**Background**

Plants that trim and rout large mouldings, panels and castings need a floor-mounted six-axis industrial robot arm. It also has to lift heavy tools and workpieces between shifts of routing. It is delivered with a routing spindle on its tool flange. Its controller and motor amplifiers stand in a separate cabinet, which is outside this job.

**Goals**

- Carry 165 kg, with the load's centre up to 250 mm ahead of the tool flange and 200 mm off its axis.
- Reach 2,655 mm from the first, vertical axis to the wrist centre.
- Turn at least ±160° about the vertical, 200° at the elbow, ±110° in wrist bend, and ±300° in wrist roll and tool turn.
- Reach 95°/s on the three main axes, 115°/s in wrist roll and bend, and 185°/s at the tool.
- Return to a taught point within ±0.3 mm.
- Run a spindle of at least 3 kW at 16,000 rpm. Bring 24 V signals and two 10 mm air lines to the elbow.

**Constraints**

- Volume: 3,000 a year.
- Mass: at most 1,450 kg with spindle and lifting gear. It is moved by crane, or by truck forks of 160 × 70 mm.
- Floor: eight M20 anchors at (±265, ±190) and (±190, ±265) mm from the vertical axis.
- Tool flange: ISO 9409-1-125-6-M10.
- Supply: 400 V three-phase from the cabinet. Every axis must hold its load when power fails.
- Environment: 0 to 45 °C, with chips and dust. No grease may leak in any attitude.
- Safety: ISO 10218-1, with provision for limiting the turn about the vertical.
- Maker: a machine builder with casting, forming, moulding, machining, heat-treatment and coating shops, and the usual suppliers of motion, hydraulic, pneumatic and electrical parts.

---

## What 165 kg does at full stretch

The load weighs 1,619 N. Its centre can lie 250 + 215 = 465 mm ahead of the wrist centre and 200 mm aside, so 506 mm away. That puts 819 N m on J4 and J5, and 324 N m on J6.

For J2 I estimate the links at 180 kg (lower arm), 200 kg (elbow), 70 kg (forearm) and 65 kg (wrist), at 0.5, 1.05, 1.8 and 2.35 m. They give 5,680 N m. The load, 2.84 m out, adds 4,600 N m. The total of about 10,280 N m at the shoulder settles the layout.

## Layout choices

| Question | Chosen | Alternative | Why it loses |
|---|---|---|---|
| Gravity at J2 | Spring balancer behind the shoulder | Drive alone | 10,280 N m is 1.9 times the reducer's 5,390 |
| | | Counterweight 0.6 m behind J2 | The springs' 4,450 N m would take about 760 kg, which breaks the mass limit |
| Elbow drive | Motor and reducer on J3 | Parallel link from the turret | It locks as its links come into line, so it cannot turn 200° |
| Wrist motors | On the elbow, three concentric shafts | At the wrist | 31.5 kg moved 1.3 m out adds 400 N m to J2 and J3 |
| J1 motor | Beside the axis, driving a hollow reducer | On the axis | The cables would wrap round the outside |

The lower arm stands on one side of the turret and the forearm runs past it, so J3 travels 208°. J2 lies 312 mm ahead of J1 and 670 mm up. The lower arm is 1,075 mm long. The wrist centre lies 1,280 mm ahead of J3 and 225 mm above it.

## Six drives

Cycloidal reducers carry their joints on their own main bearings; J5 has a second bearing in the small cheek. Three 30 N m motors and three 8 N m motors, all for 4,000 rpm, have absolute encoders and spring brakes. Reducers count at 80% efficiency and gear meshes at 98%.

| Axis | Static load, N m | Drive, rated / peak | Speed | Motor |
|---|---|---|---|---|
| J1 | none | 3,130 / 7,800 | 105°/s | 2,980 rpm |
| J2 | 6,100 after balancer | 5,390 / 11,000 | 105°/s | 3,940 rpm |
| J3 | 4,310 | 4,824 / 9,200 | 105°/s | 3,520 rpm |
| J4 | 860 | 940 / 2,450 | 130°/s | 3,250 rpm |
| J5 | 860 | 995 / 1,950 | 130°/s | 3,510 rpm |
| J6 | 324 | 545 / 950 | 210°/s | 3,240 rpm |

J4 and J5 include about 40 N m for the hand's own weight. At full stretch the inertia about J1 is roughly 2,900 kg m². The peak torque then gives 2.7 rad/s², so J1 is at speed in 0.7 s.

J2's output is held by 21 M16 screws, 12 at 128 mm radius and 9 at 98 mm. At 11,000 N m each must carry 11,000 / 2.42 m = 4.5 kN by friction. That takes 30 kN of clamping at a coefficient of 0.15, which an M16 gives easily.

## Springs that pull hardest when the arm leans

The balancer swings on trunnions 612 mm behind J2 and pulls a crank of 230 mm. With the arm upright the rod is furthest in. Leaning either way draws it out and compresses four nested springs, together 56 N/mm. Their force rises from 7.2 kN upright to 19.6 kN at +77°. There the lever is 227 mm, which gives 4,450 N m. The drive's worst load comes earlier: with the lower arm at 55° and the forearm stretched out level, the springs take 3,280 of 9,380 N m and leave 6,100. Neighbouring springs are wound in opposite hands and stand 5 mm apart in turned seats, so their coils cannot catch.

## Three shafts into the wrist

Each wrist motor drives its shaft through a 31:62 pair. The J4 shaft ends at a hollow reducer at the forearm's tip. The other two pass through it to mitre gears at the wrist centre. One pair feeds the J5 reducer in the large cheek. The other feeds a 47:53 pair under the small cheek's cover, then a last mitre pair and the J6 reducer. The controller removes the coupling between the axes.

The forearm tube is 140 mm across with a 9 mm wall, a section modulus of 114,000 mm³. About 3,000 N m at its rear end gives 26 MPa at standstill. J3's limit of 9,200 N m could bring up to 81 MPa, so fatigue and notches have to be worked out before release. Aluminium spares J2 and J3 the weight.

## How the pieces are made

| Pieces | Material | Process, and what it asks |
|---|---|---|
| Base | Cast iron | Sand cast; seats stand proud for milling |
| Turret, lower arm, elbow housing, wrist body and fork, balancer castings | Ductile iron | Sand cast with cores, which need openings; paired bores finished in one holding |
| Forearm, gear cover | Aluminium A356 | Sand cast; turned or milled seats |
| Gears, bevel shafts | 16MnCr5 | Turned, teeth cut, case-hardened, lapped; room for tool run-out and quench distortion |
| Drive shafts, balancer rod, pins, tool flange | 42CrMo4 | Turned; running seats of shafts, rod and pins ground |
| Sleeves, spacers, cable pipe | C45 | Turned |
| Pivot bushes | Phosphor bronze | Turned, grooved for grease |
| Guards, panels, brackets | Mild steel S235 | Laser cut, bent where needed |
| Tie brackets, 24,000 a year | Mild steel S235 | Stamped in a progressive die |
| Fork plates / pockets | S355 / S235 | Cut or sawn, then welded |
| Spindle plates, mast | 6061-T6 | Milled or sawn |

Motors, reducers, bearings, springs, seals, connectors and the 3.5 kW, 18,000 rpm spindle are bought.

## Cables through a turning shoulder

The harness, about 42 mm across, rises through an 80 mm pipe on J1 to a tie 870 mm above the floor. It takes ±180° as twist over about 0.8 m. That is 225° a metre, which the makers of its cables and hoses have yet to confirm. There the motor cores run without their jackets. It then crosses the deck under a cover, loops over J2, climbs a channel in the lower arm and loops over J3. A separate conduit carries the spindle's supply outside the forearm.

## Keeping grease in

O-rings close the reducer and motor seats; J1's seat on the base takes liquid sealant. Lip seals at both ends of the forearm keep its tube dry, and others part the concentric shafts. Each gear room has a way in and a way out for grease.

## Assembly and service

1. Anchor the base; add the J1 reducer, turret, J2 reducer and lower arm.
2. Bolt on the elbow; slide in the three shafts; add forearm and J4 reducer.
3. Build the wrist on a bench, shim its bevels and slide it onto the splines while the shafts turn freely. Then fit their motors.
4. Lay the harness. Close the balancer in a press and pin it in with the arm upright.

A motor comes off with four screws, but its brake goes with it, so the axis must be propped first.

## Check against the brief

Two changes named below are still missing from the model that follows: J2's larger drive and J1's stop. Both hold up its release.

| Target | Verdict |
|---|---|
| 165 kg | Joint torque met at standstill on J3 to J6; J4 has 940 − 819 = 121 N m for the hand's weight, put at 40. Missed as a continuous load on J2: 6,100 against 5,390 N m with the lower arm at 55°. It holds with the load's centre within about 2 m of J2; farther out, some poses can be held only for part of a cycle. As the links' masses are estimates, J2 needs a tenth more than that load: a reducer rated for at least 6,700 N m and, at 225:1 and 80%, a 38 N m motor; both add mass and need room in the turret. Tilting loads on the reducers' bearings to be tested |
| Reach 2,655 mm | Met with J2 at +77°: 312 + 1,075 sin 77° + 1,300 = 2,659. At +75° it would be 2,650, which is 5 mm short |
| Travel | J1 ±180° without a stop; ±160° with one stays open until the stop is drawn. Elbow 208°: met. Bend ±125°, roll and tool turn ±360°: met on the bare wrist; with the spindle and the outside conduit, to be tested |
| Speed | Met by the gearing: 105, 130 and 210°/s. Not shown under full load: J2 would ask 6,100 × 1.83 / 0.8 = 14 kW of a 5 kW motor, and J3 9.9 kW. Check the motors' torque at speed, and choose larger ones if it falls short. Motor heating over a work cycle to be tested |
| ±0.3 mm | To be tested. Lapped gears leave about 2 arcmin of play at J6, an estimate |
| 3,000 a year | Processes chosen for it; not costed |
| Mass | About 1,280 kg, an estimate, without J2's larger drive and J1's stop. These have 170 kg to spare; to be weighed |
| Lifting | By crane, met with the arm folded: two M20 eyebolts carry 1,720 kg at 45°. The fork pockets are 184 × 84 mm inside. Evenly loaded, their plates see 3.56 kN × 198 mm / 4,830 mm³ = 146 MPa of S355's 345; uneven loads and jolts have still to be worked out. Stretched out, it must not be lifted |
| Anchors, flange | Sizes and places met. Static pull on the worst anchor is 12,400 N m × 0.326 / 0.425 m² = 9.5 kN, with the arm in line with that anchor. Braking adds to it; the floor's load must be worked out with that |
| Supply, spindle, signals, air | Met: 400 V motors and spindle, 3.5 kW, 18,000 rpm (3.5 × 16 / 18 = 3.1 kW at 16,000), two sockets, two air lines |
| Holding without power | A brake on every motor, its torque not yet specified: J2's needs at least 6,100 / 225 = 27 N m; to be tested |
| Dust, heat, leaks | To be tested |
| ISO 10218-1 | Missed: threads for an adjustable J1 stop are provided, but a stop that they can hold has still to be worked out. Assessment to be tested |

Besides the forearm's fatigue, four weak spots remain. The foot of the turret's front strut is 31 mm thick. At 19 mm it would see an estimated ±120 to ±165 MPa at J1's torque limit, against a fatigue limit near 170. Under the same load, 31 mm brings the higher estimate down to 165 × 19 / 31 = 101 MPa, a margin of 1.7. A stiffer strut also draws more of the load, so it is tested first.

J1 has no fixed stop. An overrun could tear the harness and its 400 V cores, so every robot must leave with a J1 stop fitted, and it must still allow ±160°. At full speed and stretch, J1 runs into its stop with ½ × 2,900 × 1.83² = 4,900 J, and its motor's rotor and gears add about 740 J. Halted within 12 mm, the height of J2's buffers, that is 470 kN. The base has threads for three M12 screws, which in class 8.8 shear at about 120 kN together. A plain block won't do: the stop must give way over more than 47 mm, and its form and fixing have to be worked out.

J3 meets buffers at both ends, with lugs cast on the elbow. Stretched out and loaded, it has about 670 kg m² and strikes them with ½ × 670 × 1.83² = 1,100 J. The rotor adds about 640 J. Over the buffers' 12 mm that makes 145 kN, for which the lugs must be calculated first. Whether they survive such a blow is then to be tested.

J2 meets a single buffer at each end, and harder. Stretched out and loaded, it has about 2,200 kg m² and strikes with ½ × 2,200 × 1.83² = 3,700 J. With the rotor's 800 J, a 12 mm halt means 375 kN. The lower arm's lug and the turret's brackets must be sized for it, or get a longer buffer, before release; whether they survive is to be tested too.

design.py (build123d, millimetres) builds the pieces and their assembly, and ends with product, the parts list, where each made piece names the folder of its shop programs. Part 1 of 4:

FILE: design.py
"""Six-axis industrial robot for 165 kg and 2655 mm of reach, carrying a routing spindle.

Castings are built in the frame of their link: origin on the joint, x forward, y to the robot's left, z up.
Round pieces are built along their own z. Corner lists are (u, v) or (u, v, radius).
"""
from collections import Counter, namedtuple
from functools import cache
from math import acos, asin, atan2, cos, degrees, hypot, pi, prod, radians, sin, sqrt, tan

from build123d import *


X, Y, Z = Vector(1, 0, 0), Vector(0, 1, 0), Vector(0, 0, 1)
CLEARANCE = {4: 4.5, 5: 5.5, 6: 6.6, 8: 9, 10: 11, 12: 13.5, 16: 17.5}
PITCH = {4: 0.7, 5: 0.8, 6: 1, 8: 1.25, 10: 1.5, 12: 1.75, 16: 2, 20: 2.5, 24: 3}
CAP_HEAD = {4: (7, 3), 5: (8.5, 4), 6: (10, 5), 8: (13, 6), 10: (16, 8), 12: (18, 10), 16: (24, 14)}  # ISO 4762: head, key
LEAD_IN, SLIP, TIGHT, SEAT, RUN = 0.5, 0.03, 0.04, 0.012, 0.08  # chamfer; on diameter: pilot play, press fit, seat of an inner ring or keyed hub, running play
HOUSED = 0.01  # H6: a bearing's outer ring slides in its bore
DOWEL_ROOM = 0.2  # on diameter, round a dowel that only clocks a piece which a spigot centres
RAMP, RAMP_ANGLE, SPOT = 2, 30, 2  # length and angle of an O-ring's lead-in; depth of a spot face in a casting
RAMP_RISE = RAMP * tan(radians(RAMP_ANGLE))
BUSH_TIGHT = 0.08  # press fit of a lip seal, and of a bronze bush, whose bore closes by as much

# at: z out of the metal; kind: drill, blind, tap, tap through, ream, bore, fit (H7), sealed fit (H7 with a ramp), recess, spot face; fine: the pitch, if not coarse
Hole = namedtuple("Hole", "at d depth kind thread fine", defaults=("drill", 0, 0))
# outside, inside: steps of (diameter, z at which it ends); cones, funnels: their tapered ends, as (z at which it ends, length, diameter there)
Round = namedtuple("Round", "start outside inside cones funnels", defaults=((), (), ()))
Teeth = namedtuple("Teeth", "module count start end angle", defaults=(20,))
Keyway = namedtuple("Keyway", "width reach start end")
Groove = namedtuple("Groove", "d start end")
Bent = namedtuple("Bent", "thickness width path")  # path: corners of the underside in x, z


def facing(point, way, across=None):
    """A place at point whose z looks along way."""
    return Location(Plane(point, x_dir=across or (Y if abs(way.X) > 0.99 else X), z_dir=way))


def polar(radius, angle):
    return radius * cos(radians(angle)), radius * sin(radians(angle))


def ring(radius, angles, z=0):
    return [Pos(*polar(radius, a), z) for a in angles]


def evenly(count, first=0):
    return [first + 360 * k / count for k in range(count)]


def corners(length, width):
    return [Pos(i * length / 2, j * width / 2) for i, j in ((1, 1), (-1, 1), (-1, -1), (1, -1))]


def pair(pitch):
    return [Pos(0, -pitch / 2), Pos(0, pitch / 2)]


class Bolts(namedtuple("Bolts", "size length grip spots")):
    """A pattern of socket screws. The spots lie on the tapped face, with z toward the heads."""

    def at(self, *places):
        return self._replace(spots=[p * s for p in places for s in self.spots])

    def tapped(self, through=0):
        thread = self.length - self.grip + 1.5 * PITCH[self.size]
        if through:
            return [Hole(s, self.size, through, "tap through", through) for s in self.spots]
        return [Hole(s, self.size, thread + 2 * PITCH[self.size], "tap", thread) for s in self.spots]

    def clear(self, sunk=0):
        top = Pos(0, 0, self.grip + sunk)
        holes = [Hole(s * top, CLEARANCE[self.size], self.grip + sunk) for s in self.spots]
        return holes + [Hole(s * top, CAP_HEAD[self.size][0] + 2, sunk, "bore") for s in self.spots if sunk]

    def spot_faces(self):
        """Bare, square seats for the heads on a casting that stands SPOT higher."""
        return [spot_face(s * Pos(0, 0, self.grip), CAP_HEAD[self.size][0] + 2) for s in self.spots]


def spot_face(seat, d, depth=SPOT):
    return Hole(seat * Pos(0, 0, depth), d, depth, "spot face")


def radial(radius, angle, z):
    """A place on a rim, looking outward."""
    return facing((*polar(radius, angle), z), Vector(*polar(1, angle)), Z)


# ---------------------------------------------------------------- axes
SHOULDER_X, SHOULDER_Z, ARM_LENGTH, ELBOW_RISE, FOREARM_LENGTH, HAND_LENGTH = 312, 670, 1075, 225, 1280, 215
POSE = {"J1": 32, "J2": 17, "J3": -30, "J4": 43, "J5": 71, "J6": -45}  # J3 against the lower arm
TRAVEL = {"J1": (-180, 180), "J2": (-60, 77), "J3": (-78, 130), "J4": (-360, 360), "J5": (-125, 125), "J6": (-360, 360)}
SPEED = {"J1": 105, "J2": 105, "J3": 105, "J4": 130, "J5": 130, "J6": 210}
REDUCTION = {"J1": 48, "J2": 225, "J3": 201, "J4": 75, "J5": 81, "J6": 41}  # of the reducers alone
REDUCER_TORQUE = {"J1": 3130, "J2": 5390, "J3": 4900, "J4": 980, "J5": 1070, "J6": 600}  # N m, rated
TORQUE_LIMIT = {"J1": 7800, "J2": 11000, "J3": 9200, "J4": 2450, "J5": 1950, "J6": 950}  # N m, set in the amplifiers: a third of what the bolted faces hold, or less
REDUCER_EFFICIENCY, MESH_EFFICIENCY, PAYLOAD = 0.8, 0.98, 165

BASE = Rot(0, 0, 180)
TURRET = BASE * Rot(0, 0, POSE["J1"])
ARM = TURRET * Pos(SHOULDER_X, 0, SHOULDER_Z) * Rot(0, POSE["J2"], 0)
ELBOW = ARM * Pos(0, 0, ARM_LENGTH) * Rot(0, -POSE["J3"], 0)
WRIST = ELBOW * Pos(FOREARM_LENGTH, 0, ELBOW_RISE) * Rot(POSE["J4"], 0, 0)
HAND = WRIST * Rot(0, -POSE["J5"], 0)
TOOL = HAND * facing((HAND_LENGTH, 0, 0), X) * Rot(0, 0, POSE["J6"])  # z out of the flange, x along the spindle

# ---------------------------------------------------------------- motors: flange face at z = 0, shaft up, sockets toward +x
Motor = namedtuple("Motor", "flange plate pilot stator brake cap cap_size rotor shaft shaft_end key bolts draw torque peak")
BIG = Motor(174, 18, 114.3, -160, -218, -258, 108, 100, 35, 79, Keyway(10, 20.8, 6, 60),
            Bolts(12, 35, 18, ring(100, evenly(4, 45))), Bolts(10, 60, 41, [Pos(0, 0, 79)]), 30, 80)
SMALL = Motor(130, 13, 110, -120, -172, -208, 104, 70, 24, 46, Keyway(8, 15.3, 6, 38),
              Bolts(8, 25, 13, ring(72.5, evenly(4, 45))), Bolts(8, 25, 12, [Pos(0, 0, 46)]), 8, 24)
MOTOR_PILOT, MOTOR_COLLAR, SOCKET_HEIGHT, POWER_SOCKET, ENCODER_SOCKET = 4, 6, 14, 23, 12
CORD, GROOVE_WIDTH, GROOVE_DEPTH = 3, 4, 2.4  # O-rings
GREASE_THREAD, PORT_SEAT, SHIM = (10, 1), 16, 1  # DIN 71412 and DIN 906; shims are peeled to size
Plug = namedtuple("Plug", "thread length key")  # DIN 906: the taper thread seals by itself, so the cast skin needs no seat
GREASE_PLUG, DRAIN_PLUG, PLUG_PROUD = Plug(GREASE_THREAD, 8, 5), Plug((16, 1.5), 10, 8), 2.5
GREASE_WAY = 8  # J1 to J3 take grease on the motor's side; it leaves behind the far main bearing, through the carrier
BEARINGS = {"6302": (15, 42, 13), "6202": (15, 35, 11), "6702": (15, 21, 4), "6208": (40, 80, 18), "6806": (30, 42, 7),
            "6809": (45, 58, 7), "6811": (55, 72, 9), "6912": (60, 85, 13)}
BACKLASH = 0.05  # modules that each spur tooth is thinned by: room for the quench, as the flanks are lapped in place of ground
KEY_RELIEF = 4  # chip groove behind a blind keyway
GAUGE_HOLE = (6, 8)  # a pair across each joint takes the two pins of a mastering gauge at the axis's zero

# ---------------------------------------------------------------- brackets that the harness is tied to
TIE_BRACKET = Bent(3, 40, [(-14, 0), (22, 0), (22, 62)])
TIE_BOLTS = Bolts(6, 12, 3, pair(22))
TIE_HEIGHT, SHEET_CORNER = 44, 5

# ---------------------------------------------------------------- base
BASE_HALF, BASE_SIDE, BASE_NOOK, FOOT, BLOCK_TOP, BASE_WALL = 305, 165, 240, 37, 162, 15
NECK_TOP, NECK_R, WELL_R, J1_SEAT, J1_FLOOR, J1_PILOT = 220, 232, 207, 150, 112, 150
NOTCH, NOTCH_WALL = (24, 20, 82), 12  # locating notch: half its width, depth, height; the wall behind it
BASE_WINDOW, PANEL_Z, PANEL_SIZE, SHEET, PANEL = (264, 88), 84, (300, 130), 3, 4
ANCHORS = [(i * a, j * b) for i in (1, -1) for j in (1, -1) for a, b in ((265, 190), (190, 265))]  # for M20
PANEL_AT, BASE_COVER_AT = facing((-BASE_HALF, 0, PANEL_Z), -X, -Y), facing((BASE_HALF, 0, PANEL_Z), X)
PANEL_BOLTS = Bolts(6, 16, PANEL, corners(280, 110))
Inlet = namedtuple("Inlet", "flange body cut bolts")
SIGNAL_INLET = Inlet((80, 43), (60, 43, 26), (52, 35), Bolts(4, 8, 4, corners(70, 32)))  # EN 175301-801 housing, size 6B
POWER_INLET = Inlet((140, 43), (120, 43, 26), (112, 35), Bolts(4, 8, 4, corners(130, 32)))  # size 24B
POWER_AT, INLETS = Pos(-52, -24) * Rot(0, 0, 180), [Pos(x, 24) for x in (-10, -91)]  # encoders, user; the rows' latches face apart
BATTERY_AT, BATTERY_BODY, BATTERY_FLANGE, CELL = Pos(81, 0), (76, 76), 100, (34, 61.5)  # four D cells
BATTERY_BOLTS, LID_BOLT = Bolts(4, 8, 4, corners(88, 60)), Bolts(4, 16, 6, [Pos(0, 0, 4)])
AIR_INLETS, GLAND_AT, UNION_THREAD = [Pos(-75, -28), Pos(-35, -28)], Pos(-75, 18), (16, 1.5)
EARTH_AT, EARTH_LUG = facing((-150, -70, J1_FLOOR + SPOT), -Z), 1  # a spot face that is masked from the paint
EARTH_WASHER = (6.4, 11, 0.7)  # DIN 6798 A, between lug and iron
EARTH_BOLT = Bolts(6, 12, EARTH_WASHER[2] + EARTH_LUG, [EARTH_AT])
BASE_PAD, BASE_PADS = (100, 42), [Pos(116, y, BLOCK_TOP + 3) for y in (282, -282)]
J1_STOP_THREADS = [BASE_PADS[1] * Pos(x, 4) for x in (-36, -8, 20)]  # for the block of the adjustable J1 stop, ISO 10218-1
FORK_Y, FORK_PLATE, FORK_TUBE, FORK_X, EYEBOLT_X = 265, (225, 565, 90, 20), (200, 100, 150, 8), 480, 335
FORKS = [Rot(0, 0, a) * Pos(0, y, FOOT) for a in (0, 180) for y in (FORK_Y, -FORK_Y)]
FORK_BOLTS = Bolts(16, 45, FORK_PLATE[3], [Pos(250, 0), Pos(282, 0)])
EYEBOLT_D, EYEBOLT_SHANK, EYEBOLT_COLLAR, EYEBOLT_RING, EYEBOLT_HEIGHT = 20, 30, (40, 8), (40, 72), 71  # DIN 580 M20; collar: diameter, height; ring: inside, outside
EYEBOLT_AT = Pos(EYEBOLT_X, 0, FORK_PLATE[3])
EYEBOLTS = [facing(p, Z, Vector(p.X, p.Y)) for p in ((f * EYEBOLT_AT).position for f in FORKS)]  # each ring points at J1, so that its sling leg pulls in its plane
BOX_BRACKET_AT = facing((BASE_HALF + PANEL, -140, PANEL_Z), X, Z)
BOX_BRACKET = Bent(5, 50, [(-68, 0), (144, 0), (144, 180)])
BOX_BRACKET_BOLTS = Bolts(6, 20, PANEL + BOX_BRACKET.thickness, PANEL_BOLTS.spots[1:3])
BOX_AT, BOX_SIZE = Pos(428, -140, PANEL_Z + BOX_BRACKET.path[1][0]), (130, 120, 112)
BOX_BOLTS = Bolts(6, 20, BOX_BRACKET.thickness, [facing((x, 0, 0), -Z) for x in (-40, 40)])
BOX_GLAND_AT = facing((20, BOX_SIZE[1] / 2, 56), Y)
DRAIN_ANGLE, DRAIN_R, DRAIN_Z, DRAIN_FACE, DRAIN_RING = 225, 152, 129, 290, 10  # the way of J1's spent grease to its plug
DRAIN_AT, DRAIN_PORT = radial(DRAIN_FACE, DRAIN_ANGLE, DRAIN_Z), Pos(*polar(DRAIN_R, DRAIN_ANGLE), J1_SEAT)
BASE_TIES = [facing((-150, -6, J1_FLOOR), -Z, Y), facing((-20, -96, J1_FLOOR), -Z, -Y)]

# ---------------------------------------------------------------- J1, along the axis from the floor
TURRET_FOOT, J1_SPIGOT = 268, 360
J1_CASE = Round(J1_SEAT + 5, ((400, 238), (456, TURRET_FOOT), (J1_SPIGOT - SLIP, 276)), ((330, 180), (350, 230), (330, 276)))
J1_CARRIER = Round(J1_SEAT - 8, ((J1_PILOT - SLIP, J1_SEAT), (329.9, 180.05), (349.9, 229.95), (329.9, 255)),
                   ((128, J1_SEAT), (90.1, 214.95), (140.1, 225.05), (134.1, 255)))
CENTRE_TEETH = Teeth(3, 78, 286, 311)
J1_INPUT = Round(215, ((140, 225), (134, CENTRE_TEETH.start), (100 - SLIP, 291)), ((94, 291),))
J1_CARRIER_BOLTS = Bolts(16, 110, 88, ring(135, evenly(9), J1_SEAT))
J1_CASE_HEADS = ring(216, evenly(16, 3), J1_CASE.outside[0][1])
TURRET_BOLTS = Bolts(16, 50, 30, ring(212, [7.5 + 15 * k for k in (*range(4, 11), *range(12, 15), *range(19, 22))], TURRET_FOOT))
PIPE_D, PIPE_BORE, PIPE_TOP, PIPE_RING_Z = 90, 80, 388, 162
CABLE_PIPE = Round(J1_SEAT - 6, ((124, J1_SEAT), (PIPE_D, PIPE_RING_Z - GROOVE_WIDTH / 2), (PIPE_D - 2 * GROOVE_DEPTH, PIPE_RING_Z + GROOVE_WIDTH / 2),
                                 (PIPE_D, PIPE_TOP)), ((PIPE_BORE, PIPE_TOP),))
PIPE_BOLTS = Bolts(6, 16, 6, ring(54, evenly(4, 45))).at(facing((0, 0, J1_SEAT), -Z))
CENTRE_GEAR = Round(CENTRE_TEETH.start, ((240, CENTRE_TEETH.end),), ((100, CENTRE_TEETH.end),))
CENTRE_BOLTS = Bolts(8, 40, 25, ring(59, evenly(6), CENTRE_TEETH.start))
J1_PINION_TEETH = Teeth(3, 22, 70, 97)
J1_PINION = Round(MOTOR_COLLAR, ((52, J1_PINION_TEETH.start), (72, J1_PINION_TEETH.end)), ((BIG.shaft, 80), (11, 87), (18, J1_PINION_TEETH.end)))
J1_DRAW = Bolts(10, 25, 8, BIG.draw.spots)
PINION_POCKET = (84, 100)  # its floor lies above the bore that the J1 O-ring seals in
J1_CENTRES = CENTRE_TEETH.module * (CENTRE_TEETH.count + J1_PINION_TEETH.count) / 2
PIPE_SEAL, PIPE_SEAL_AT = (PIPE_D, 115, 12), facing((0, 0, 346), -Z)

# ---------------------------------------------------------------- turret
SKIRT_R, SKIRT_TOP, DRUM_R, DECK_R, DECK_UNDER, DECK_TOP, DECK_PAD = 283, 300, (178, 192), 308, 360, 377, 382
SKIRT_RIBS, SLANT_RIB = [*range(-30, 31, 15), *range(90, 136, 15), *range(165, 226, 15), *range(285, 316, 15)], ((180, 38), (290, 74))
BARREL_R, BARREL_BACK, J2_SEAT, J2_MOTOR_FACE, J2_PILOT = 226, -85, 110, -20, 328  # motor side
J1_MOTOR_ANGLE, PEDESTAL_X = 255, 112
J1_MOTOR_AT = facing((*polar(J1_CENTRES, J1_MOTOR_ANGLE), DECK_PAD), -Z, -Y)
J2_MOTOR_AT = facing((SHOULDER_X, J2_MOTOR_FACE, SHOULDER_Z), Y, -X)
J2_AT = facing((SHOULDER_X, J2_SEAT, SHOULDER_Z), Y)
TRUNNION_X, HEEL_X, BALANCER_Y, CHEEK_GAP, CHEEK, TRUNNION_D = -300, -248, 194, 292, 36, 50
CHEEK_FACE = BALANCER_Y + CHEEK_GAP / 2 + CHEEK
TRUNNIONS = [facing((TRUNNION_X, BALANCER_Y + s * (CHEEK_GAP / 2 + CHEEK + 3), SHOULDER_Z), Y * s) for s in (1, -1)]
TRUNNION_PIN = Round(-63, ((TRUNNION_D - RUN, 0), (88, 8)))
TRUNNION_BOLTS = Bolts(8, 20, 8, ring(35, evenly(6)))
OVERRUN, STOP_R, STOP_PAD, LUG_ANGLES = 3, 272, (60, 12, 10), (38, 54)  # degrees from a range's end to its stop; pad: diameter, height, stud
STOP_AT = Pos(SHOULDER_X, 68, SHOULDER_Z) * Rot(0, TRAVEL["J2"][1] + OVERRUN - LUG_ANGLES[0], 0) * Pos(STOP_R, 0, -STOP_PAD[1])
BACK_STOP_ANGLE = LUG_ANGLES[1] + OVERRUN - TRAVEL["J2"][0]
BACK_STOP_AT = Pos(SHOULDER_X, 60, SHOULDER_Z) * Rot(0, -BACK_STOP_ANGLE, 0) * facing((STOP_R, 0, STOP_PAD[1]), -Z)
CHEEK_WEB, REAR_WEB_TOP, FRONT_WEB_TOP, FRONT_WEB_ANGLE = 20, 484, 424, 75  # they tie the outer cheek to the drum
CHEEK_PADS = [(-6, 422, (26, 70), pair(40)), (-228, 422, (26, 70), pair(40)), (-127, 528, (76, 56), [Pos(-23, 0), Pos(23, 0)])]  # x, z, size, threads
CHEEK_PAD_TOP = CHEEK_FACE + 4
J1_DOG_THREADS = [facing((*polar(258, a), TURRET_FOOT + 3), -Z) for a in evenly(12)]  # for the dogs of the adjustable J1 stop
TURRET_GUARD_AT = facing((40, CHEEK_FACE, 486), Y)
TURRET_GUARD = Bent(3, 116, [(-16, 0), (95, 0), (160, -30)])
GUARD_BOLTS = Bolts(8, 16, 3, [Pos(0, -9), Pos(0, 44)])
SHOULDER_TIE_AT = facing((100, 360, 484), X, -Y)
ARCH_Z, ARCH_FIN, RISER_Y = 870, 16, -116  # the harness twists along the J1 axis up to this height, and comes down behind the barrel
AXIS_TIE_AT = facing((42, BALANCER_Y - CHEEK_GAP / 2 - CHEEK, ARCH_Z), -Y, -X)
RISER_TIE_AT, DECK_TIE_AT = facing((158, RISER_Y, 820), -Y, -X), facing((PEDESTAL_X, 66, 438), -X, -Z)
TIE_SEAT, TIE_STEM = 18, (14, 44, 4)  # the seat behind the barrel stands on a stem that runs along the barrel's rim
TURRET_TIES = [SHOULDER_TIE_AT, AXIS_TIE_AT, RISER_TIE_AT, DECK_TIE_AT]
DECK_COVER_AT, DECK_COVER = Rot(0, 0, FRONT_WEB_ANGLE) * Pos(0, 0, FRONT_WEB_TOP), (112, 256, -52, 10)  # a roof over the harness under the balancer
DECK_COVER_BOLTS = Bolts(6, 12, SHEET, [Pos(180, 0), Pos(244, 0)])

# ---------------------------------------------------------------- J2 and J3 reducers: case seat at z = 0
Reducer = namedtuple("Reducer", "case carrier case_bolts output_bolts")


def clusters(first, rows, z):
    """Three groups of screws; rows: (radius, count, degrees apart)."""
    return [p for a in evenly(3, first) for r, n, step in rows for p in ring(r, [a + step * (k - (n - 1) / 2) for k in range(n)], z)]


J3_PILOT, J2_OUTPUT, J3_OUTPUT, ARM_PILOT, ARM_RING = 284, 40, 58, 90, 100
J2 = Reducer(Round(-70, ((318, -20), (J2_PILOT - SLIP, 0), (370, 22), (322, 36)), ((290, -40), (300, 10), (290, 36))),
             Round(-95, ((289.9, -39.95), (299.9, 9.95), (289.9, J2_OUTPUT), (ARM_PILOT - SLIP, 46)), ((54, 5), (0, 46))),
             Bolts(12, 40, 22, ring(174, evenly(24, 7.5))), Bolts(16, 65, 40, clusters(30, ((128, 4, 14), (98, 3, 18)), 0)))
J3 = Reducer(Round(-50, ((274, -20), (J3_PILOT - SLIP, 0), (325, 22), (280, 54)), ((250, -25), (260, 30), (250, 54))),
             Round(-66, ((249.9, -24.95), (259.9, 29.95), (249.9, J3_OUTPUT), (ARM_PILOT - SLIP, 64)), ((54, 35), (0, 64))),
             Bolts(12, 40, 22, ring(153, evenly(16, 11.25))), Bolts(12, 55, 36, clusters(90, ((110, 6, 13), (84, 2, 20)), 0)))
INPUT_GEAR = Round(MOTOR_COLLAR, ((52, 88), (36, 120)), ((BIG.shaft, 80), (11, 120)))

# ---------------------------------------------------------------- lower arm
ARM_FOOT_R, ARM_FOOT_Y, ARM_HEAD_R, ARM_HEAD_Y, ARM_FACE, ARM_WALL = 200, (150, 285), 163, (236, 320), 372, 11
ARM_ROWS = [(50, -140, 188, 152), (150, -104, 194, 112), (250, -68, 194, 96), (350, -55, 193, 108), (450, -53, 192, 134),
            (550, -53, 191, 163), (650, -54, 190, 188), (750, -57, 189, 202), (850, -66, 186, 206), (950, -88, 176, 208),
            (1050, -120, 158, 210)]  # z, back, front, inner face
CHANNEL_X, CHANNEL_WIDTH, CHANNEL_FLOOR, ARM_PAD, HUB_FLOORS = 62, 58, 334, 382, (48, 44)
CRANK, EAR_R, EYE_WIDTH, ROD_PIN_D, EAR_FACE = 230, 50, 40, 40, 250
ROD_PIN_AT = facing((-CRANK, EAR_FACE, 0), Y)
ROD_PIN = Round(-98, ((ROD_PIN_D - RUN, 0), (88, 10)))
ROD_PIN_BOLTS = Bolts(6, 12, 3.5, ring(33, evenly(4, 45)))
ARM_PLATE_AT, ARM_PLATE = facing((CHANNEL_X, ARM_PAD, 495), Y), (150, 256)
ARM_PLATE_BOLTS = Bolts(8, 16, SHEET, corners(118, 208))
SADDLES = [facing((CHANNEL_X, ARM_PAD + 6, 826), Y), facing((CHANNEL_X, ARM_PAD - 12, 252), Y)]
SADDLE = Bent(2, 52, [(-62, 0), (-31, 0), (-31, 38), (31, 38), (31, 0), (62, 0)])
SADDLE_BOLTS = Bolts(8, 16, SADDLE.thickness, [Pos(-50, 0), Pos(50, 0)])
TIE_PLATES = [facing((CHANNEL_X, ARM_PAD - 6, z), Y) for z in (765, 325)]
TIE_PLATE = Bent(2, 56, [(-60, 0), (-26.5, 0), (-26.5, -30), (26.5, -30), (26.5, 0), (60, 0)])
TIE_PLATE_BOLTS = Bolts(8, 16, TIE_PLATE.thickness, corners(94, 28))
ARM_BOSSES = [(x, z) for x in (162, -30) for z in (378, 640)] + [(148, 872), (-34, 872)]
ELBOW_PAD, ELBOW_PAD_Y, ELBOW_PAD_RADII = (30, 12, 8), 187, (232, 264)  # two buffers on each side of the arm's J3 lug
ARM_LUG_Y = (ELBOW_PAD_Y - 16, 215)  # free face and root of that lug
ELBOW_PAD_ANGLES, ELBOW_LUG = (-53, -78), (214, 283, 36)  # of the buffers' faces about J3; the lugs' radii and thickness
ELBOW_PAD_SEATS = [Pos(0, ELBOW_PAD_Y, ARM_LENGTH) * Rot(0, -a, 0) * facing((0, 0, -s * ELBOW_PAD[1]), Z * s) for a, s in zip(ELBOW_PAD_ANGLES, (1, -1))]
ELBOW_PADS = [seat * Pos(r, 0) for seat in ELBOW_PAD_SEATS for r in ELBOW_PAD_RADII]

# ---------------------------------------------------------------- balancer: z from the trunnions toward the rod, y along the trunnions
CASE_R, CASE_BORE, CASE_BACK, CASE_FRONT, FRONT_PLATE, CASE_CORNER = 131, 240, -182, 290, 25, 48
CASE_FLANGE, FLANGE_RADIUS, CASE_DOME, CASE_NOSE = 276, 30, -136, -214
FRONT_SPIGOT = (246, 8)  # it centres the front plate and the rod in the case
FRONT_BOLTS = Bolts(12, 45, FRONT_PLATE, [Pos(i * a, j * b) for i in (1, -1) for j in (1, -1) for a, b in ((120, 84), (84, 120))])
ROD_D, SPRING_FLOOR, EYE_NECK, EYE_R = 40, -542, 56, 36  # the rod is measured from its pin
PLATE_BACK, PLATE_HUB, PLATE_LIP, PLATE_BORE, PLATE_BOSS, PLATE_D = -16, 10, 44, 26, (140, -4), 230  # the spring plate, from its floor
ROD = Round(-590, ((24, -557), (19.5, -550), (PLATE_BORE - RUN, SPRING_FLOOR + PLATE_HUB), (ROD_D - RUN, -EYE_NECK), (19.5, -50), (24, -25)))  # M24 at both ends
LINER, WIPER, LINER_STARTS = (ROD_D, 44, 40), (ROD_D, 50, 7), (-110, -39)  # ISO 3547 bushes
GUIDE_D = 60
GUIDE_BUSH = Round(-110, ((GUIDE_D - RUN, 0), (100, 8)), ((LINER[1], -70), (42, LINER_STARTS[1]), (LINER[1], 1), (WIPER[1], 8)))
GUIDE_BOLTS = Bolts(6, 16, 8, ring(41, (0, 60, 120, 180, 240, 300)))
# Shot-peened and preset 54SiCr6: the wire's corrected shear works over 430 to 440 MPa, and reaches 720 MPa
Spring = namedtuple("Spring", "wire outside coils free seat socket hand")  # seat: above the spring plate's floor; socket: beyond the front plate's joint face
SPRINGS = {"Outer spring": Spring(18, 224, 6, 545, 40, -4, "right"), "Second spring": Spring(16, 178, 9, 575, 24, 0, "left"),
           "Third spring": Spring(13, 136, 12.5, 580, 14, 4, "right"),
           "Inner spring": Spring(10, 100, 18, 485, PLATE_HUB, 8, "left")}  # 7 to 20 kN, 4450 N m at full reach
SPRING_PLAY = 1  # round a spring's end coil in its turned seat
THRUST_SHIM, THRUST_FACE, THRUST_PLAY = (TRUNNION_D + 0.1, 62, SHIM), 143, 0.1  # DIN 988; the cheeks' faced bosses, from the middle; a side
TRUNNION_BUSH = Round(-19, ((60 + BUSH_TIGHT, 0), (72, 2)), ((TRUNNION_D + BUSH_TIGHT, 2),))
EYE_BUSH = Round(-EYE_WIDTH / 2, ((48 + BUSH_TIGHT, EYE_WIDTH / 2),), ((ROD_PIN_D + BUSH_TIGHT, EYE_WIDTH / 2),))
TRUNNION_GROOVE, EYE_GROOVE = Groove(TRUNNION_D + 2, -9, -5), Groove(ROD_PIN_D + 2, -2, 2)  # they lead the grease round the pins
CASE_PIVOTS = [facing((0, s * (THRUST_FACE - SHIM - THRUST_PLAY - TRUNNION_BUSH.outside[1][1]), 0), Y * s) for s in (1, -1)]
THRUST_SEATS = [facing((TRUNNION_X, BALANCER_Y + s * THRUST_FACE, SHOULDER_Z), Y * -s) for s in (1, -1)]
CASE_CAP_AT, CASE_CAP_D = facing((0, 0, CASE_NOSE), -Z), 104
CASE_CAP_BOLTS = Bolts(6, 12, SHEET, ring(44, evenly(4, 45)))
ROD_PIN_X, ROD_PIN_Z = SHOULDER_X - polar(CRANK, POSE["J2"])[0], SHOULDER_Z + polar(CRANK, POSE["J2"])[1]
ROD_OUT = hypot(ROD_PIN_X - TRUNNION_X, ROD_PIN_Z - SHOULDER_Z)
BALANCER = TURRET * Pos(TRUNNION_X, BALANCER_Y, SHOULDER_Z) * Rot(0, degrees(atan2(ROD_PIN_X - TRUNNION_X, ROD_PIN_Z - SHOULDER_Z)), 0)
SPRING_ROOM = CASE_FRONT - ROD_OUT - SPRING_FLOOR

# ---------------------------------------------------------------- elbow housing
J3_SEAT, J3_MOTOR_FACE, ELBOW_R, GEARBOX_BACK, GEARBOX_FRONT, APRON_FACE = 178, 75, 186, 125, 262, 258
J3_AT, J3_MOTOR_AT = facing((0, J3_SEAT, 0), Y), facing((0, J3_MOTOR_FACE, 0), Y, -X)
SHAFT_LINE = facing((0, 0, ELBOW_RISE), X)  # z along the forearm
WHEEL_COUNT, PINION_COUNT, WRIST_MODULE = 62, 31, 2
GEARBOX_CORE = 35  # the rear bearing's pocket as cast
WRIST_CENTRES = WRIST_MODULE * (WHEEL_COUNT + PINION_COUNT) / 2
MOTOR_ANGLE = {"J4": 228, "J5": 136.5, "J6": 43.5}
SOCKET_ANGLE = {"J4": 0, "J5": 90, "J6": 90}
WRIST_MOTOR_AT = {j: SHAFT_LINE * Pos(*polar(WRIST_CENTRES, a), GEARBOX_BACK) * Rot(0, 0, SOCKET_ANGLE[j]) for j, a in MOTOR_ANGLE.items()}
WHEEL_TEETH = {j: Teeth(WRIST_MODULE, WHEEL_COUNT, x, x + 18) for j, x in (("J4", 204), ("J5", 182), ("J6", 160))}
PINION_TEETH = {j: Teeth(WRIST_MODULE, PINION_COUNT, t.start - GEARBOX_BACK - 1, t.end - GEARBOX_BACK + 1) for j, t in WHEEL_TEETH.items()}
PINIONS = {"J4": Round(MOTOR_COLLAR, ((40, 78), (66, 98)), ((SMALL.shaft, 47), (9, 58), (15, 98))),
           "J5": Round(MOTOR_COLLAR, ((40, 56), (66, 76)), ((SMALL.shaft, 47), (9, 58), (15, 76))),
           "J6": Round(MOTOR_COLLAR, ((40, 34), (66, 54), (40, 58)), ((SMALL.shaft, 47), (9, 58)))}
WHEELS = {"J4": Round(204, ((128, 222), (66, 254), (60 + SEAT, 267)), ((58 + HOUSED, 211), (54, 213), (48, 267))),
          "J5": Round(182, ((128, 200), (48, 204), (45 + SEAT, 211)), ((42 + HOUSED, 189), (39, 191), (34, 211))),
          "J6": Round(149, ((30 + SEAT, 156), (33, 160), (128, 178), (33, 182), (30 + SEAT, 189)), ((19, 189),))}
SHAFT_SEALS = {"J4": (50, 68, 8), "J5": (35, 42, 4), "J6": (20, 26, 4)}  # lip seals that run on the three shafts
WHEEL_TIGHT = 0.03  # press fit of a wheel on its shaft; the shaft is eased under the thin hubs of J5 and J6, so that their bearings keep their play
# As the wrist goes on, the J6 nose enters its funnel 46 before home, the J6 teeth at 32, the spigot at 25 and the J5 teeth at 22
SHAFTS = {"J4": Round(214, ((48 + WHEEL_TIGHT, 267), (50, 930), (48 - SLIP, 966)), ((42, 219), (40, 961), (42, 966))),
          "J5": Round(191, ((34 + WHEEL_TIGHT, 202), (34 - SLIP, 211), (35, 1064)), ((26, 196), (25, 1064)), funnels=((1064, 3.5, 32),)),
          "J6": Round(150, ((19 - SLIP, WHEEL_TEETH["J6"].start), (19 + WHEEL_TIGHT, WHEEL_TEETH["J6"].end), (19 - SLIP, 189), (20, 1030)),
                      ((0, 981), (12, 1030)), funnels=((1030, 2.5, 17),))}  # solid, so no grease passes
SPLINE_RELIEFS = {"J5": Groove(31, 1036, 1042), "J6": Groove(15.6, 994, 1000)}  # chip room behind the internal splines
SHAFT_KEY, SHAFT_KEY_DEPTH = (6, 4, 16), 2.5  # DIN 6885-3
SHAFT_KEYS = {"J4": ((24, 238), (24, 950)), "J5": ((17, 201),), "J6": ((9.5, 169),)}  # seat radius, middle
USER_PANEL_AT, USER_PANEL = facing((APRON_FACE, -32, -18), X), (228, 136)
USER_PANEL_BOLTS = Bolts(6, 16, PANEL, corners(208, 114))
USER_SOCKETS, USER_PORTS, USER_OUTLET = [Pos(-50, 20), Pos(42, 20)], [Pos(-70, -30), Pos(-30, -30)], Pos(36, -30)
AIR_COUPLING = (26, 22)
DUST_CAP = Round(12, ((29, 24),), ((AIR_COUPLING[0] - 0.8, AIR_COUPLING[1]), (0, 24)))
ELBOW_GUARD_AT = facing((252, 152, 264), X)
ELBOW_GUARD = Bent(3, 136, [(-6, -70), (-6, 0), (128, 0)])
ELBOW_GUARD_BOLTS = Bolts(8, 16, 3, [facing((205, 143, z), Y) for z in (234, 294)])
CABLE_GUIDE_AT = Pos(0, 162, 192) * Rot(0, 0, 90)
CABLE_GUIDE = Bent(3, 84, [(-16, 0), (28, 0), (28, 84)])
CABLE_GUIDES = [CABLE_GUIDE_AT, CABLE_GUIDE_AT * Pos(0, 0, CABLE_GUIDE.thickness) * Rot(0, 0, 180)]  # two angles make a trough
GUIDE_PLATE_BOLTS = Bolts(6, 16, 2 * CABLE_GUIDE.thickness, pair(50))
ELBOW_TIES = [Rot(0, a, 0) * facing((-158, J3_MOTOR_FACE + 22, 0), -Y, -X) for a in (20, -85)]
CONDUIT, CLAMP_HEIGHT = 36, 52  # outside of the tool's conduit; a clamp's axis above its foot
CLAMP_BOLTS = Bolts(6, 20, 8, pair(66))
ELBOW_CLAMP_AT = Pos(205, -10, 366)
FOLD_LUG_AT = Rot(0, TRAVEL["J3"][0] - OVERRUN - ELBOW_PAD_ANGLES[0], 0)  # it meets the arm's front buffers
BACK_LUG_AT = Rot(0, TRAVEL["J3"][1] + OVERRUN - ELBOW_PAD_ANGLES[1], 0)  # it meets the rear ones

# ---------------------------------------------------------------- forearm, along the shaft line
FOREARM_FLANGE_R, TUBE_R, TUBE_WALL, FOREARM_PILOT, J4_SEAT, J4_PILOT = 140, 70, 9, 150, 988, 184
FOREARM_FLANGE, FOREARM_SEAT_R, FOREARM_WASHER = 20, 111, (13, 24, 2.5)  # ISO 7089 M12
FOREARM_BOLTS = Bolts(12, 40, FOREARM_FLANGE + FOREARM_WASHER[2], ring(124, evenly(12, 15), GEARBOX_FRONT))
FOREARM_THROAT, J4_WALL, SEAL_FLOORS = 60, (908, 924), (277, 915)  # a lip seal at each end keeps the tube dry
J4_PORTS = [radial(115, 180 + a, 961) for a in (-56.25, 56.25)]  # grease in and out
FOREARM_PADS, PAD_TOP, PAD_PITCH = (412, 590, 756), 85, 56
BUNDLE_KNEE, BUNDLE_RISE, BUNDLE_LIP = Vector(604, 145), 44, 28
BUNDLE_TIP = BUNDLE_KNEE + polar(106, BUNDLE_RISE)
BUNDLE_BRACKET = Bent(5, 92, [(394, 0), (622, 0), *((p.X, p.Y) for p in (BUNDLE_KNEE, BUNDLE_TIP, BUNDLE_TIP + polar(56, BUNDLE_LIP)))])
BUNDLE_BOLTS = Bolts(8, 16, BUNDLE_BRACKET.thickness, [Pos(x, 0) * p for x in FOREARM_PADS[:2] for p in pair(PAD_PITCH)])
BUNDLE_CLAMP_AT = Pos(BUNDLE_TIP.X, 0, BUNDLE_TIP.Y) * Rot(0, -BUNDLE_LIP, 0) * Pos(34, 0, BUNDLE_BRACKET.thickness)
CLAMP_SWIVELS = (0, 27, -32)
PAD_PLANE = facing((0, PAD_TOP, 0), Y, Z)
WRIST_BACK, WRIST_BORE = -216, 80
J4_OUTPUT = FOREARM_LENGTH + WRIST_BACK - J4_SEAT
J4 = Reducer(Round(-18, ((J4_PILOT - SLIP, 0), (228, 22), (194, 52)), ((150, 5), (160, 35), (150, 52))),
             Round(-18, ((149.9, 5.05), (159.9, 34.95), (149.9, 53), (192, J4_OUTPUT), (WRIST_BORE - RUN, J4_OUTPUT + 25)),
                   ((62.1, -0.05), (70.1, 10.05), (44, 60), (70, J4_OUTPUT + 25))),
             Bolts(8, 40, 22, ring(105, evenly(16))), Bolts(10, 30, 16, ring(82, evenly(12, 15))))
J4_INPUT = Round(-56, ((62, 0), (70, 10)), ((48, -20), (40, 10)))

# ---------------------------------------------------------------- wrist
WRIST_FLANGE_R, WRIST_NECK_R, WRIST_WAIST, HUB_R, HUB_TOP, DISC_R, DISC_Y = 96, 58, 45, 52, 62, 92, (-60, -40)
RING_R, RING_Y, CHEEK_Y, COVER_TOP, COVER_HALF, CROSS_CENTRES, J6_SEAT = 116, (-100, -62), (65, 88), 120, (56, 69), 100, 165
J5_PILOT, J6_PILOT, SLEEVE_D, WRIST_SEAT_R, RIB_TOP = 190, 140, 55, 73, 96.5
J5_SCREW_R, J5_SCREW_GROUPS, DISC_LANDS = 70, (range(-32, 33, 16), range(96, 129, 16), range(232, 265, 16)), 5  # each group lies in a pocket
J5_AT, J6_AT = facing((0, RING_Y[0], 0), -Y), facing((J6_SEAT, 0, 0), X)
J5 = Reducer(Round(-36, ((J5_PILOT - SLIP, 0), (224, 18), (186, 38)), ((160, -20), (170, 20), (160, 33), (24.1, 38))),
             Round(-45, ((WRIST_BORE - SLIP, -40), (159.9, -19.95), (169.9, 19.95), (159.9, 32)), ((40, -36), (24.1, -0.05), (32.1, 10.05), (24.1, 32))),
             Bolts(8, 35, 18, ring(104, evenly(12, 15))),
             Bolts(10, 35, 18, ring(J5_SCREW_R, [a for group in J5_SCREW_GROUPS for a in group])))
J5_INPUT = Round(-64, ((15, -47), (24, 0), (32, 10), (24, 37)))
OUTPUT_RING, CAP_RING, GASKET, GASKET_SQUEEZED = 90, 145, 1, 0.8  # bores of O-rings; the gear cover's gasket
J5_CAP_D, J5_CAP_BOLTS = 186, Bolts(5, 12, SHEET, ring(86.5, evenly(6)))
J6 = Reducer(Round(-20, ((J6_PILOT - SLIP, 0), (190, 18), (150, 31)), ((120, -8), (128, 20), (120, 31))),
             Round(-20, ((119.9, -7.95), (127.9, 19.95), (119.9, 33), (50 - SLIP, 38)), ((24.1, -0.05), (32.1, 10.05), (0, 38))),
             Bolts(8, 30, 18, ring(85, evenly(8, 22.5))), Bolts(8, 20, 8, ring(50, [a + b for a in evenly(6) for b in (20, 40)])))
J6_INPUT = Round(-44, ((15, -26), (24, 0), (32, 10)))
BEVEL_MODULE, BEVEL_ANGLE, BEVEL_PLAY, BEVEL_CROWN = 4, 22.5, 0.08, 1
Bevel = namedtuple("Bevel", "count face recess")
LARGE_BEVEL, SMALL_BEVEL = Bevel(17, 11, 34), Bevel(12, 9, 20.5)  # built from the cones' apex
J5_BEVEL_SHAFT = Round(40, ((48, 95), (40 + SEAT, 113), (39.5, 172), (40 + SEAT, 188), (32.5, 191), (35, 199), (24, 216), (30, 238)),
                       ((35 + HOUSED, 45), (30, 47), (17, 234), (21 + HOUSED, 238)), cones=((238, 3, 24),))
J6_BEVEL_SHAFT = Round(29, ((21, 33), (15 + SEAT, 45), (14.5, 228), (15 + SEAT, 249), (14.7, 282), (11.4, 296)),
                       cones=((282, 3, 11.4), (296, 5, 7)))  # its nose picks up the drive shaft
J6_NECK, NECK_RADIUS = Groove(11.5, 240, 260), 3  # the hob's run-out, with round shoulders
SPLINES = {"J5": Teeth(1.25, 22, 216, 238, 25), "J6": Teeth(0.7, 19, 256, 282, 25)}
SPLINE_PLAY = 0.05  # side fit; neither half is case-hardened
MESH_SHIM = (15.1, 21)  # DIN 988, behind each small bevel gear; picked to set its mesh
CROSS_SHAFT = Round(29, ((21, 37), (15 + SEAT, 104)))
J5_BEVEL = Round(40, ((34, 52),), ((15, 52),))
J6_BEVEL = Round(29, ((30, 38),), ((15, 38),))
INNER_SPACER, OUTER_SPACER = Round(113, ((48, 172),), ((40.2, 172),)), Round(113, ((79.8, 172),), ((72, 172),))
SLEEVE = Round(38, ((SLEEVE_D + SEAT, 47.5), (52, 54), (SLEEVE_D + SEAT, 82), (59, 86)), ((42 + HOUSED, 51), (37, 73), (42 + HOUSED, 86)))
SET_SCREW, SET_SCREW_AT = (6, 8), facing((0, 50.5, -34), -Z)  # its tip stands in the sleeve's groove
CROSS_SPACER = Round(51, ((21, 73),), ((15.2, 73),))
FORK_SEAL, SEAL_TRACK = (60, 72, 8), Round(HUB_TOP, ((60, 73),), ((SLEEVE_D, 73),))
CROSS_TEETH = [Teeth(2, count, 91, 105) for count in (47, 53)]
CROSS_GEARS = [Round(86, ((24.5, 88), (28, 91), (t.module * (t.count + 2), 105)), ((15, 105),)) for t in CROSS_TEETH]
GEAR_KEY, GEAR_KEY_DEPTH, GEAR_KEY_REACH, CROSS_KEY_Z, INPUT_KEY_Z = (5, 5, 14), 3, 9.8, 96, 8  # DIN 6885
END_WASHER = (6.6, 22, 2)
COVER_BOLTS = Bolts(6, 35, 25, [facing((x, CHEEK_Y[1], s * z), Y) for x, z in ((-41, 41), (45, 46), (149, 54)) for s in (1, -1)])
COVER_PLUGS = [facing((x, COVER_TOP, z), Y) for x, z in ((138, 12), (0, -27))]
TOOL_FLANGE = Round(-17, ((160, 0),), ((50, -8), (80, 0)))  # ISO 9409-1-125-6-M10
TOOL_BOLTS = Bolts(10, 25, 13, ring(62.5, evenly(6)))
TOOL_DOWEL = Pos(*polar(62.5, 90))
CARRIER_DOWEL, SMALL_DOWEL = Pos(48, 0), (6, 16)  # clocks the flange on the J6 carrier

# ---------------------------------------------------------------- tool
ADAPTER = Round(-6, ((80 - RUN, 0), (160, 8)), ((50, 8),))  # fits ISO 9409-1-125-6-M10
TOOL_PLATE, PLATE_THICKNESS = (-135, 115, -82, 98), 16
FLANGE_PLATE_Z, SPINDLE_PLATE_Z, SPINDLE_FOOT = 8, 24, 40
PLATE_BOLTS = Bolts(8, 20, 7, [facing((x, y, SPINDLE_PLATE_Z), -Z) for x in (-118, 98) for y in (-66, 82)])
SPINDLE_SIDE, SPINDLE_BODY, SPINDLE_NOSE, CUTTER_D = 130, (-170, 93), 215, 10
COLLET_D, COLLET_GAUGE, COLLET_THREAD = 32, -11.5, (40, 1.5)  # DIN 6499 ER32
SPINDLE_LINE = facing((0, 0, SPINDLE_FOOT + SPINDLE_SIDE / 2), X)
SPINDLE_BOLTS = Bolts(8, 20, 7, [facing((x, y, SPINDLE_FOOT), -Z) for x in (-95, 75) for y in (-45, 45)])
SPINDLE_SOCKETS = facing((45, 56, 200), Y), facing((75, -25, 226), Z)  # power, temperature sensor
MAST, MAST_AT = (80, 25, 185), facing((35, 67, SPINDLE_FOOT + 12.5), Y)
MAST_BOLTS = Bolts(8, 40, MAST[1], [Pos(x, 82, SPINDLE_FOOT) for x in (10, 60)])
MAST_TOP = Pos(0, 0, MAST[2]) * Rot(0, 0, 90)  # the clamp stands square


# ================================================================ sketches and features that many pieces use
def outline(plane, points):
    """A polygon on a plane, rounded at the corners that have a radius."""
    with BuildSketch() as sketch:
        flat = [p[:2] for p in points]
        clockwise = sum(a[0] * b[1] - a[1] * b[0] for a, b in zip(flat, flat[1:] + flat[:1])) < 0
        Polygon(*(flat[::-1] if clockwise else flat), align=None)
        for u, v, radius in (p for p in points if len(p) > 2 and p[2]):
            fillet(sketch.vertices().sort_by_distance((u, v, 0))[0], radius)
    return plane * sketch.sketch.face()


def oblong(u0, u1, v0, v1, radius=0):
    return [(u0, v0, radius), (u1, v0, radius), (u1, v1, radius), (u0, v1, radius)]


def centred(length, width, radius=0):
    return oblong(-length / 2, length / 2, -width / 2, width / 2, radius)


def octagon(size, cut, radius=0):
    a, b = size / 2, size / 2 - cut
    return [(u, v, radius) for u, v in ((a, -b), (a, b), (b, a), (-b, a), (-a, b), (-a, -b), (-b, -a), (b, -a))]


def pad(axis, start, end, points, edge=0, mode=Mode.ADD, at=(Pos(),), draft=0):
    """Extrudes corners from start to end along an axis: (y, z) along X, (x, z) along Y, (x, y) along Z. edge rounds both rims."""
    plane = Plane.YZ.offset(start) if axis == X else Plane.XZ.offset(-start) if axis == Y else Plane.XY.offset(start)
    with BuildPart(mode=Mode.PRIVATE) as feature:
        extrude(outline(plane, points), end - start, dir=axis, taper=draft)
        if edge:
            rims = feature.faces().sort_by(Axis((0, 0, 0), axis))
            fillet(rims[0].edges() + rims[-1].edges(), edge)
    add([place * feature.part for place in at], mode=mode)


def drum(points, at=(Pos(),), mode=Mode.ADD):
    """Revolves corners (radius, z) about the z of each place."""
    with BuildPart(mode=Mode.PRIVATE) as feature:
        revolve(outline(Plane.XZ, points), Axis.Z)
    add([place * feature.part for place in at], mode=mode)


def boss(diameter, start, end, at=(Pos(),), edge=0, mode=Mode.ADD):
    drum([(0, start), (diameter / 2, start), (diameter / 2, end, edge), (0, end)], at, mode)


def contour(start, steps, side, tapers=()):
    """Corners (radius, z) along stepped diameters, with a lead-in on each outer corner but those of screw holes. side: 1 outside, -1 in a bore."""
    points = []
    for k, (d, end) in enumerate(steps):
        before, after = (steps[i][0] if 0 <= i < len(steps) else d - side * 99 for i in (k - 1, k + 1))
        r, eased = d / 2, d / 2 - side * LEAD_IN if side > 0 or d > 12 else 0
        points += [(eased, start), (r, start + LEAD_IN)] if eased and side * (d - before) > 2.5 * LEAD_IN else [(r, start)]
        points += [(r, end - LEAD_IN), (eased, end)] if eased and side * (d - after) > 2.5 * LEAD_IN else [(r, end)]
        start = end
    for end, length, d in tapers:
        k = next(k for k, (_, z) in enumerate(points) if z > end - length)
        points = [*points[:k], (points[k][0], end - length), (d / 2, end), *(p for p in points if p[1] > end)]
    return points


def walls(shape):
    """Outer and inner corners of a stepped round piece."""
    return contour(shape.start, shape.outside, 1, shape.cones), contour(shape.start, shape.inside or ((0, shape.outside[-1][1]),), -1, shape.funnels)


def turn(shape):
    outer, inner = walls(shape)
    drum(outer + inner[::-1])


def drill(holes):
    """Cuts holes: threads at their major diameter, blind ones with the tap drill's point, bores with a lead-in."""
    tools = []
    for d, depth, kind, thread, fine in dict.fromkeys(h[1:] for h in holes):
        r = d / 2
        if kind == "tap":
            core = r - (fine or PITCH[d]) / 2
            wall = [(r, 0), (r, -thread), (core, -thread), (core, -depth), (0, -depth - 0.6 * core)]
        elif kind in ("bore", "fit"):
            wall = [(r + LEAD_IN, 0), (r, -LEAD_IN), (r, -depth), (0, -depth)]
        elif kind == "sealed fit":
            wall = [(r + RAMP_RISE, 0), (r, -RAMP), (r, -depth), (0, -depth)]
        elif kind.startswith("blind"):
            wall = [(r, 0), (r, -depth), (0, -depth - 0.6 * r)]
        else:
            wall = [(r, 0), (r, -depth), (0, -depth)]
        tool = revolve(outline(Plane.XZ, [(0, 0), *wall]), Axis.Z, mode=Mode.PRIVATE)
        tools += [h.at * tool for h in holes if h[1:] == (d, depth, kind, thread, fine)]
    if tools:
        add(tools, mode=Mode.SUBTRACT)


def seal_groove(pilot, z):
    drum(oblong(pilot / 2 - GROOVE_DEPTH, pilot / 2, z - GROOVE_WIDTH / 2, z + GROOVE_WIDTH / 2), mode=Mode.SUBTRACT)


def turned_seat(place, inside, outside):
    """A bare, square ring on a cast flange, for its screws to bear on."""
    drum(oblong(inside, outside + 1, 0, 2 * SPOT), [place], Mode.SUBTRACT)


def relief(groove):
    boss(*groove, mode=Mode.SUBTRACT)


def face_groove(bore, place):
    drum(oblong(bore / 2, bore / 2 + GROOVE_WIDTH, -GROOVE_DEPTH, 0), [place], Mode.SUBTRACT)


def half_tooth(module, count, angle, radius, play):
    """Half the angle, in degrees, that an involute tooth spans at a radius."""
    pitch, involute = module * count / 2, lambda a: tan(a) - a
    base = pitch * cos(radians(angle))
    return degrees((pi * module / 2 - play) / (2 * pitch) + involute(radians(angle)) - involute(acos(min(base / radius, 1))))


def gear_outline(teeth, wider=0, tip=1, root=1.25):
    """An involute wheel with a tooth on +x, at the height where its teeth start."""
    pitch, play = teeth.module * teeth.count / 2, BACKLASH * teeth.module - wider
    low, high = pitch - root * teeth.module, pitch + tip * teeth.module
    foot = max(low, pitch * cos(radians(teeth.angle)))
    flank = [(r, half_tooth(teeth.module, teeth.count, teeth.angle, r, play)) for r in (foot, (1.2 * foot + 0.8 * high) / 2, high)]
    step, edges = 360 / teeth.count, []
    for a in evenly(teeth.count):
        for side in (-1, 1):
            edges.append(Edge.make_three_point_arc(*(polar(r, a + side * h) for r, h in flank)))
            if foot > low:
                edges.append(Edge.make_line(polar(low, a + side * flank[0][1]), polar(foot, a + side * flank[0][1])))
        edges.append(Edge.make_three_point_arc(*(polar(high, a + k * flank[2][1]) for k in (-1, 0, 1))))
        edges.append(Edge.make_three_point_arc(*(polar(low, a + b) for b in (flank[0][1], step / 2, step - flank[0][1]))))
    return Pos(0, 0, teeth.start) * Face(Wire(edges))


def hob(teeth):
    """Cuts the gaps between the teeth of a turned blank."""
    around = Face(Wire.make_circle(teeth.module * (teeth.count / 2 + 2), Plane.XY.offset(teeth.start)))
    extrude(around - gear_outline(teeth, tip=1.05), teeth.end - teeth.start, dir=Z, mode=Mode.SUBTRACT)


def broach(keyway):
    pad(Z, keyway.start, keyway.end, oblong(0, keyway.reach, -keyway.width / 2, keyway.width / 2), mode=Mode.SUBTRACT)


def key_shape(key, floor, middle, mode=Mode.ADD):
    """A round-ended key, or its seat, on the +x side of a shaft."""
    width, height, length = key
    with BuildSketch(Plane.YZ.offset(floor), mode=Mode.PRIVATE) as slot:
        with Locations((0, middle)):
            SlotOverall(length, width, rotation=90)
    extrude(slot.sketch, height, mode=mode)


def fold(sheet):
    """A strip bent along its path with an inside radius of one thickness; the metal lies to the left of the path."""
    t, path = sheet.thickness, [Vector(*p) for p in sheet.path]
    ways = [(b - a).normalized() for a, b in zip(path, path[1:])]
    under, over = [], []
    for point, a, b in zip(path, ways[:1] + ways, ways + ways[-1:]):
        bend = a.cross(b).Z
        other = point + Z.cross(a + b) * (t / (1 + a.dot(b)))
        under.append((point.X, point.Y, 0 if abs(bend) < 1e-6 else 2 * t if bend > 0 else t))
        over.append((other.X, other.Y, 0 if abs(bend) < 1e-6 else t if bend > 0 else 2 * t))
    with BuildPart(mode=Mode.PRIVATE) as strip:
        extrude(outline(Plane.XZ, under + over[::-1]), sheet.width / 2, both=True)
        fillet([e for e in strip.edges().filter_by(GeomType.LINE) if abs(e.length - t) < 1e-4], SHEET_CORNER)
    add(strip.part)


def round_piece(shape, holes=(), teeth=None, keyway=None, groove=None):
    with BuildPart() as piece:
        turn(shape)
        drill(holes)
        if groove:
            relief(groove)
        if keyway:
            broach(keyway)
        if teeth:
            hob(teeth)
    return piece.part


def bent_piece(sheet, holes):
    with BuildPart() as piece:
        fold(sheet)
        drill(holes)
    return piece.part


def pilot_bore(place, d, depth):
    """The H7 seat of a reducer or flange, with a ramp for the O-ring on its spigot."""
    return Hole(place, d, depth, "sealed fit")


def gauge_holes(*places):
    return [Hole(p, *GAUGE_HOLE, "blind ream") for p in places]


def motor_seat(motor, place, depth):
    """Pilot bore and threads for a motor whose flange lies at place."""
    out = place * Rot(180, 0, 0)
    return [Hole(out, motor.pilot, depth, "fit"), *motor.bolts.at(out).tapped()]


def spare(size, places, depth=12):
    """Threads for the user's fittings and for optional stops."""
    return [Hole(p, size, depth + 3, "tap", depth) for p in places]


def grease(ports, thread=GREASE_THREAD):
    return [Hole(p, thread[0], wall, "tap through", wall, thread[1]) for p, wall in ports]


def grease_way(pin, outlet):
    """From a nipple in a pin's head to its bush, at the height outlet."""
    top, radius, wide = pin.outside[-1][1], (pin.outside[0][0] + RUN) / 2, 40
    return [Hole(Pos(0, 0, top), GREASE_THREAD[0], wide, "tap", 9, GREASE_THREAD[1]), Hole(facing((radius, 0, outlet), X), 4, radius, "blind"),
            Hole(Pos(0, 0, top - wide), 4, top - wide - outlet + 2, "blind")]


def set_screw_hole(place, sunk=0):
    size, length = SET_SCREW
    return Hole(place * SET_SCREW_AT * Pos(0, 0, sunk), size, length + sunk, "tap through", length + sunk)


# ================================================================ castings
def base_plan(inset, radius):
    a, b, c = BASE_HALF - inset, BASE_SIDE - inset, BASE_NOOK - 0.4 * inset
    quarter = [(a, b, radius), (c, b, 40), (b, c, 40), (b, a, radius)]
    return [(u * i - v * j, u * j + v * i, r) for i, j in ((1, 0), (0, 1), (-1, 0), (0, -1)) for u, v, r in quarter]


@cache
def base_casting():
    half, deep, high = NOTCH
    with BuildPart() as base:
        pad(Z, 0, BLOCK_TOP, base_plan(0, 12))
        fillet(base.edges().group_by(Axis.Z)[-1], 8)
        pad(Z, 0, FOOT, octagon(2 * BASE_HALF, 30, 20))
        drum([(0, BLOCK_TOP - 5), (266, BLOCK_TOP - 5), (NECK_R + 8, BLOCK_TOP + 8, 20), (NECK_R + 5, 196), (NECK_R, 197),
              (NECK_R, NECK_TOP, 3), (0, NECK_TOP)])
        pad(Z, 0, BLOCK_TOP - BASE_WALL, base_plan(BASE_WALL, 8), mode=Mode.SUBTRACT)
        drum([(0, J1_FLOOR), (WELL_R - 4, J1_FLOOR, 10), (NECK_R + 8, J1_SEAT), (0, J1_SEAT)])  # floor of the well
        boss(32, 190 - DRAIN_FACE, 0, [DRAIN_AT], edge=2)
        pad(Z, DRAIN_Z, BLOCK_TOP - 10, oblong(200, 278, -8, 8), at=[Rot(0, 0, DRAIN_ANGLE)])
        drum([(0, 0), (J1_PILOT / 2 - 3, 0), (J1_PILOT / 2 - 3, J1_SEAT), (166, J1_SEAT), (168, J1_SEAT - 6), (WELL_R - 8, J1_SEAT - 4),
              (WELL_R - 1, J1_SEAT + 2, 4), (WELL_R + 1, NECK_TOP), (0, NECK_TOP)], mode=Mode.SUBTRACT)
        sides = [Rot(0, 0, a) for a in (0, 180)]
        pad(Z, 6, high + NOTCH_WALL, oblong(-half - NOTCH_WALL, half + NOTCH_WALL, BASE_HALF - deep - NOTCH_WALL, BASE_HALF - 5, 10), at=sides)
        pad(Y, BASE_HALF - deep, BASE_HALF, oblong(-half, half, -10, high, 4), mode=Mode.SUBTRACT, at=sides)  # locating notches
        pad(Y, BASE_HALF - 20, BASE_HALF, [(-198, -1), (198, -1), (184, 6, 12), (-184, 6, 12)], mode=Mode.SUBTRACT, at=sides)  # reliefs between the feet
        pad(Z, -BASE_WALL - 1, 0, centred(*BASE_WINDOW, 8), mode=Mode.SUBTRACT, at=(PANEL_AT, BASE_COVER_AT))
        boss(44, 0, 8, corners(444, 444), mode=Mode.SUBTRACT)
        for place, depth in zip(BASE_PADS, (12, 32)):
            pad(Z, -depth, 0, centred(*BASE_PAD, 8), at=[place])
    return base.part


BASE_CLAMPING = [Hole(p * Pos(0, 0, FOOT), 9, FOOT) for p in corners(444, 444)]
BASE_FACES = [facing((0, 0, 0), -Z), Pos(0, 0, J1_SEAT), BASE_PADS[0]]
BASE_DRAIN = [Hole(DRAIN_AT, DRAIN_PLUG.thread[0], DRAIN_FACE - DRAIN_R + 2, "tap", 15, DRAIN_PLUG.thread[1]), Hole(DRAIN_PORT, GREASE_WAY, J1_SEAT - DRAIN_Z, "blind")]
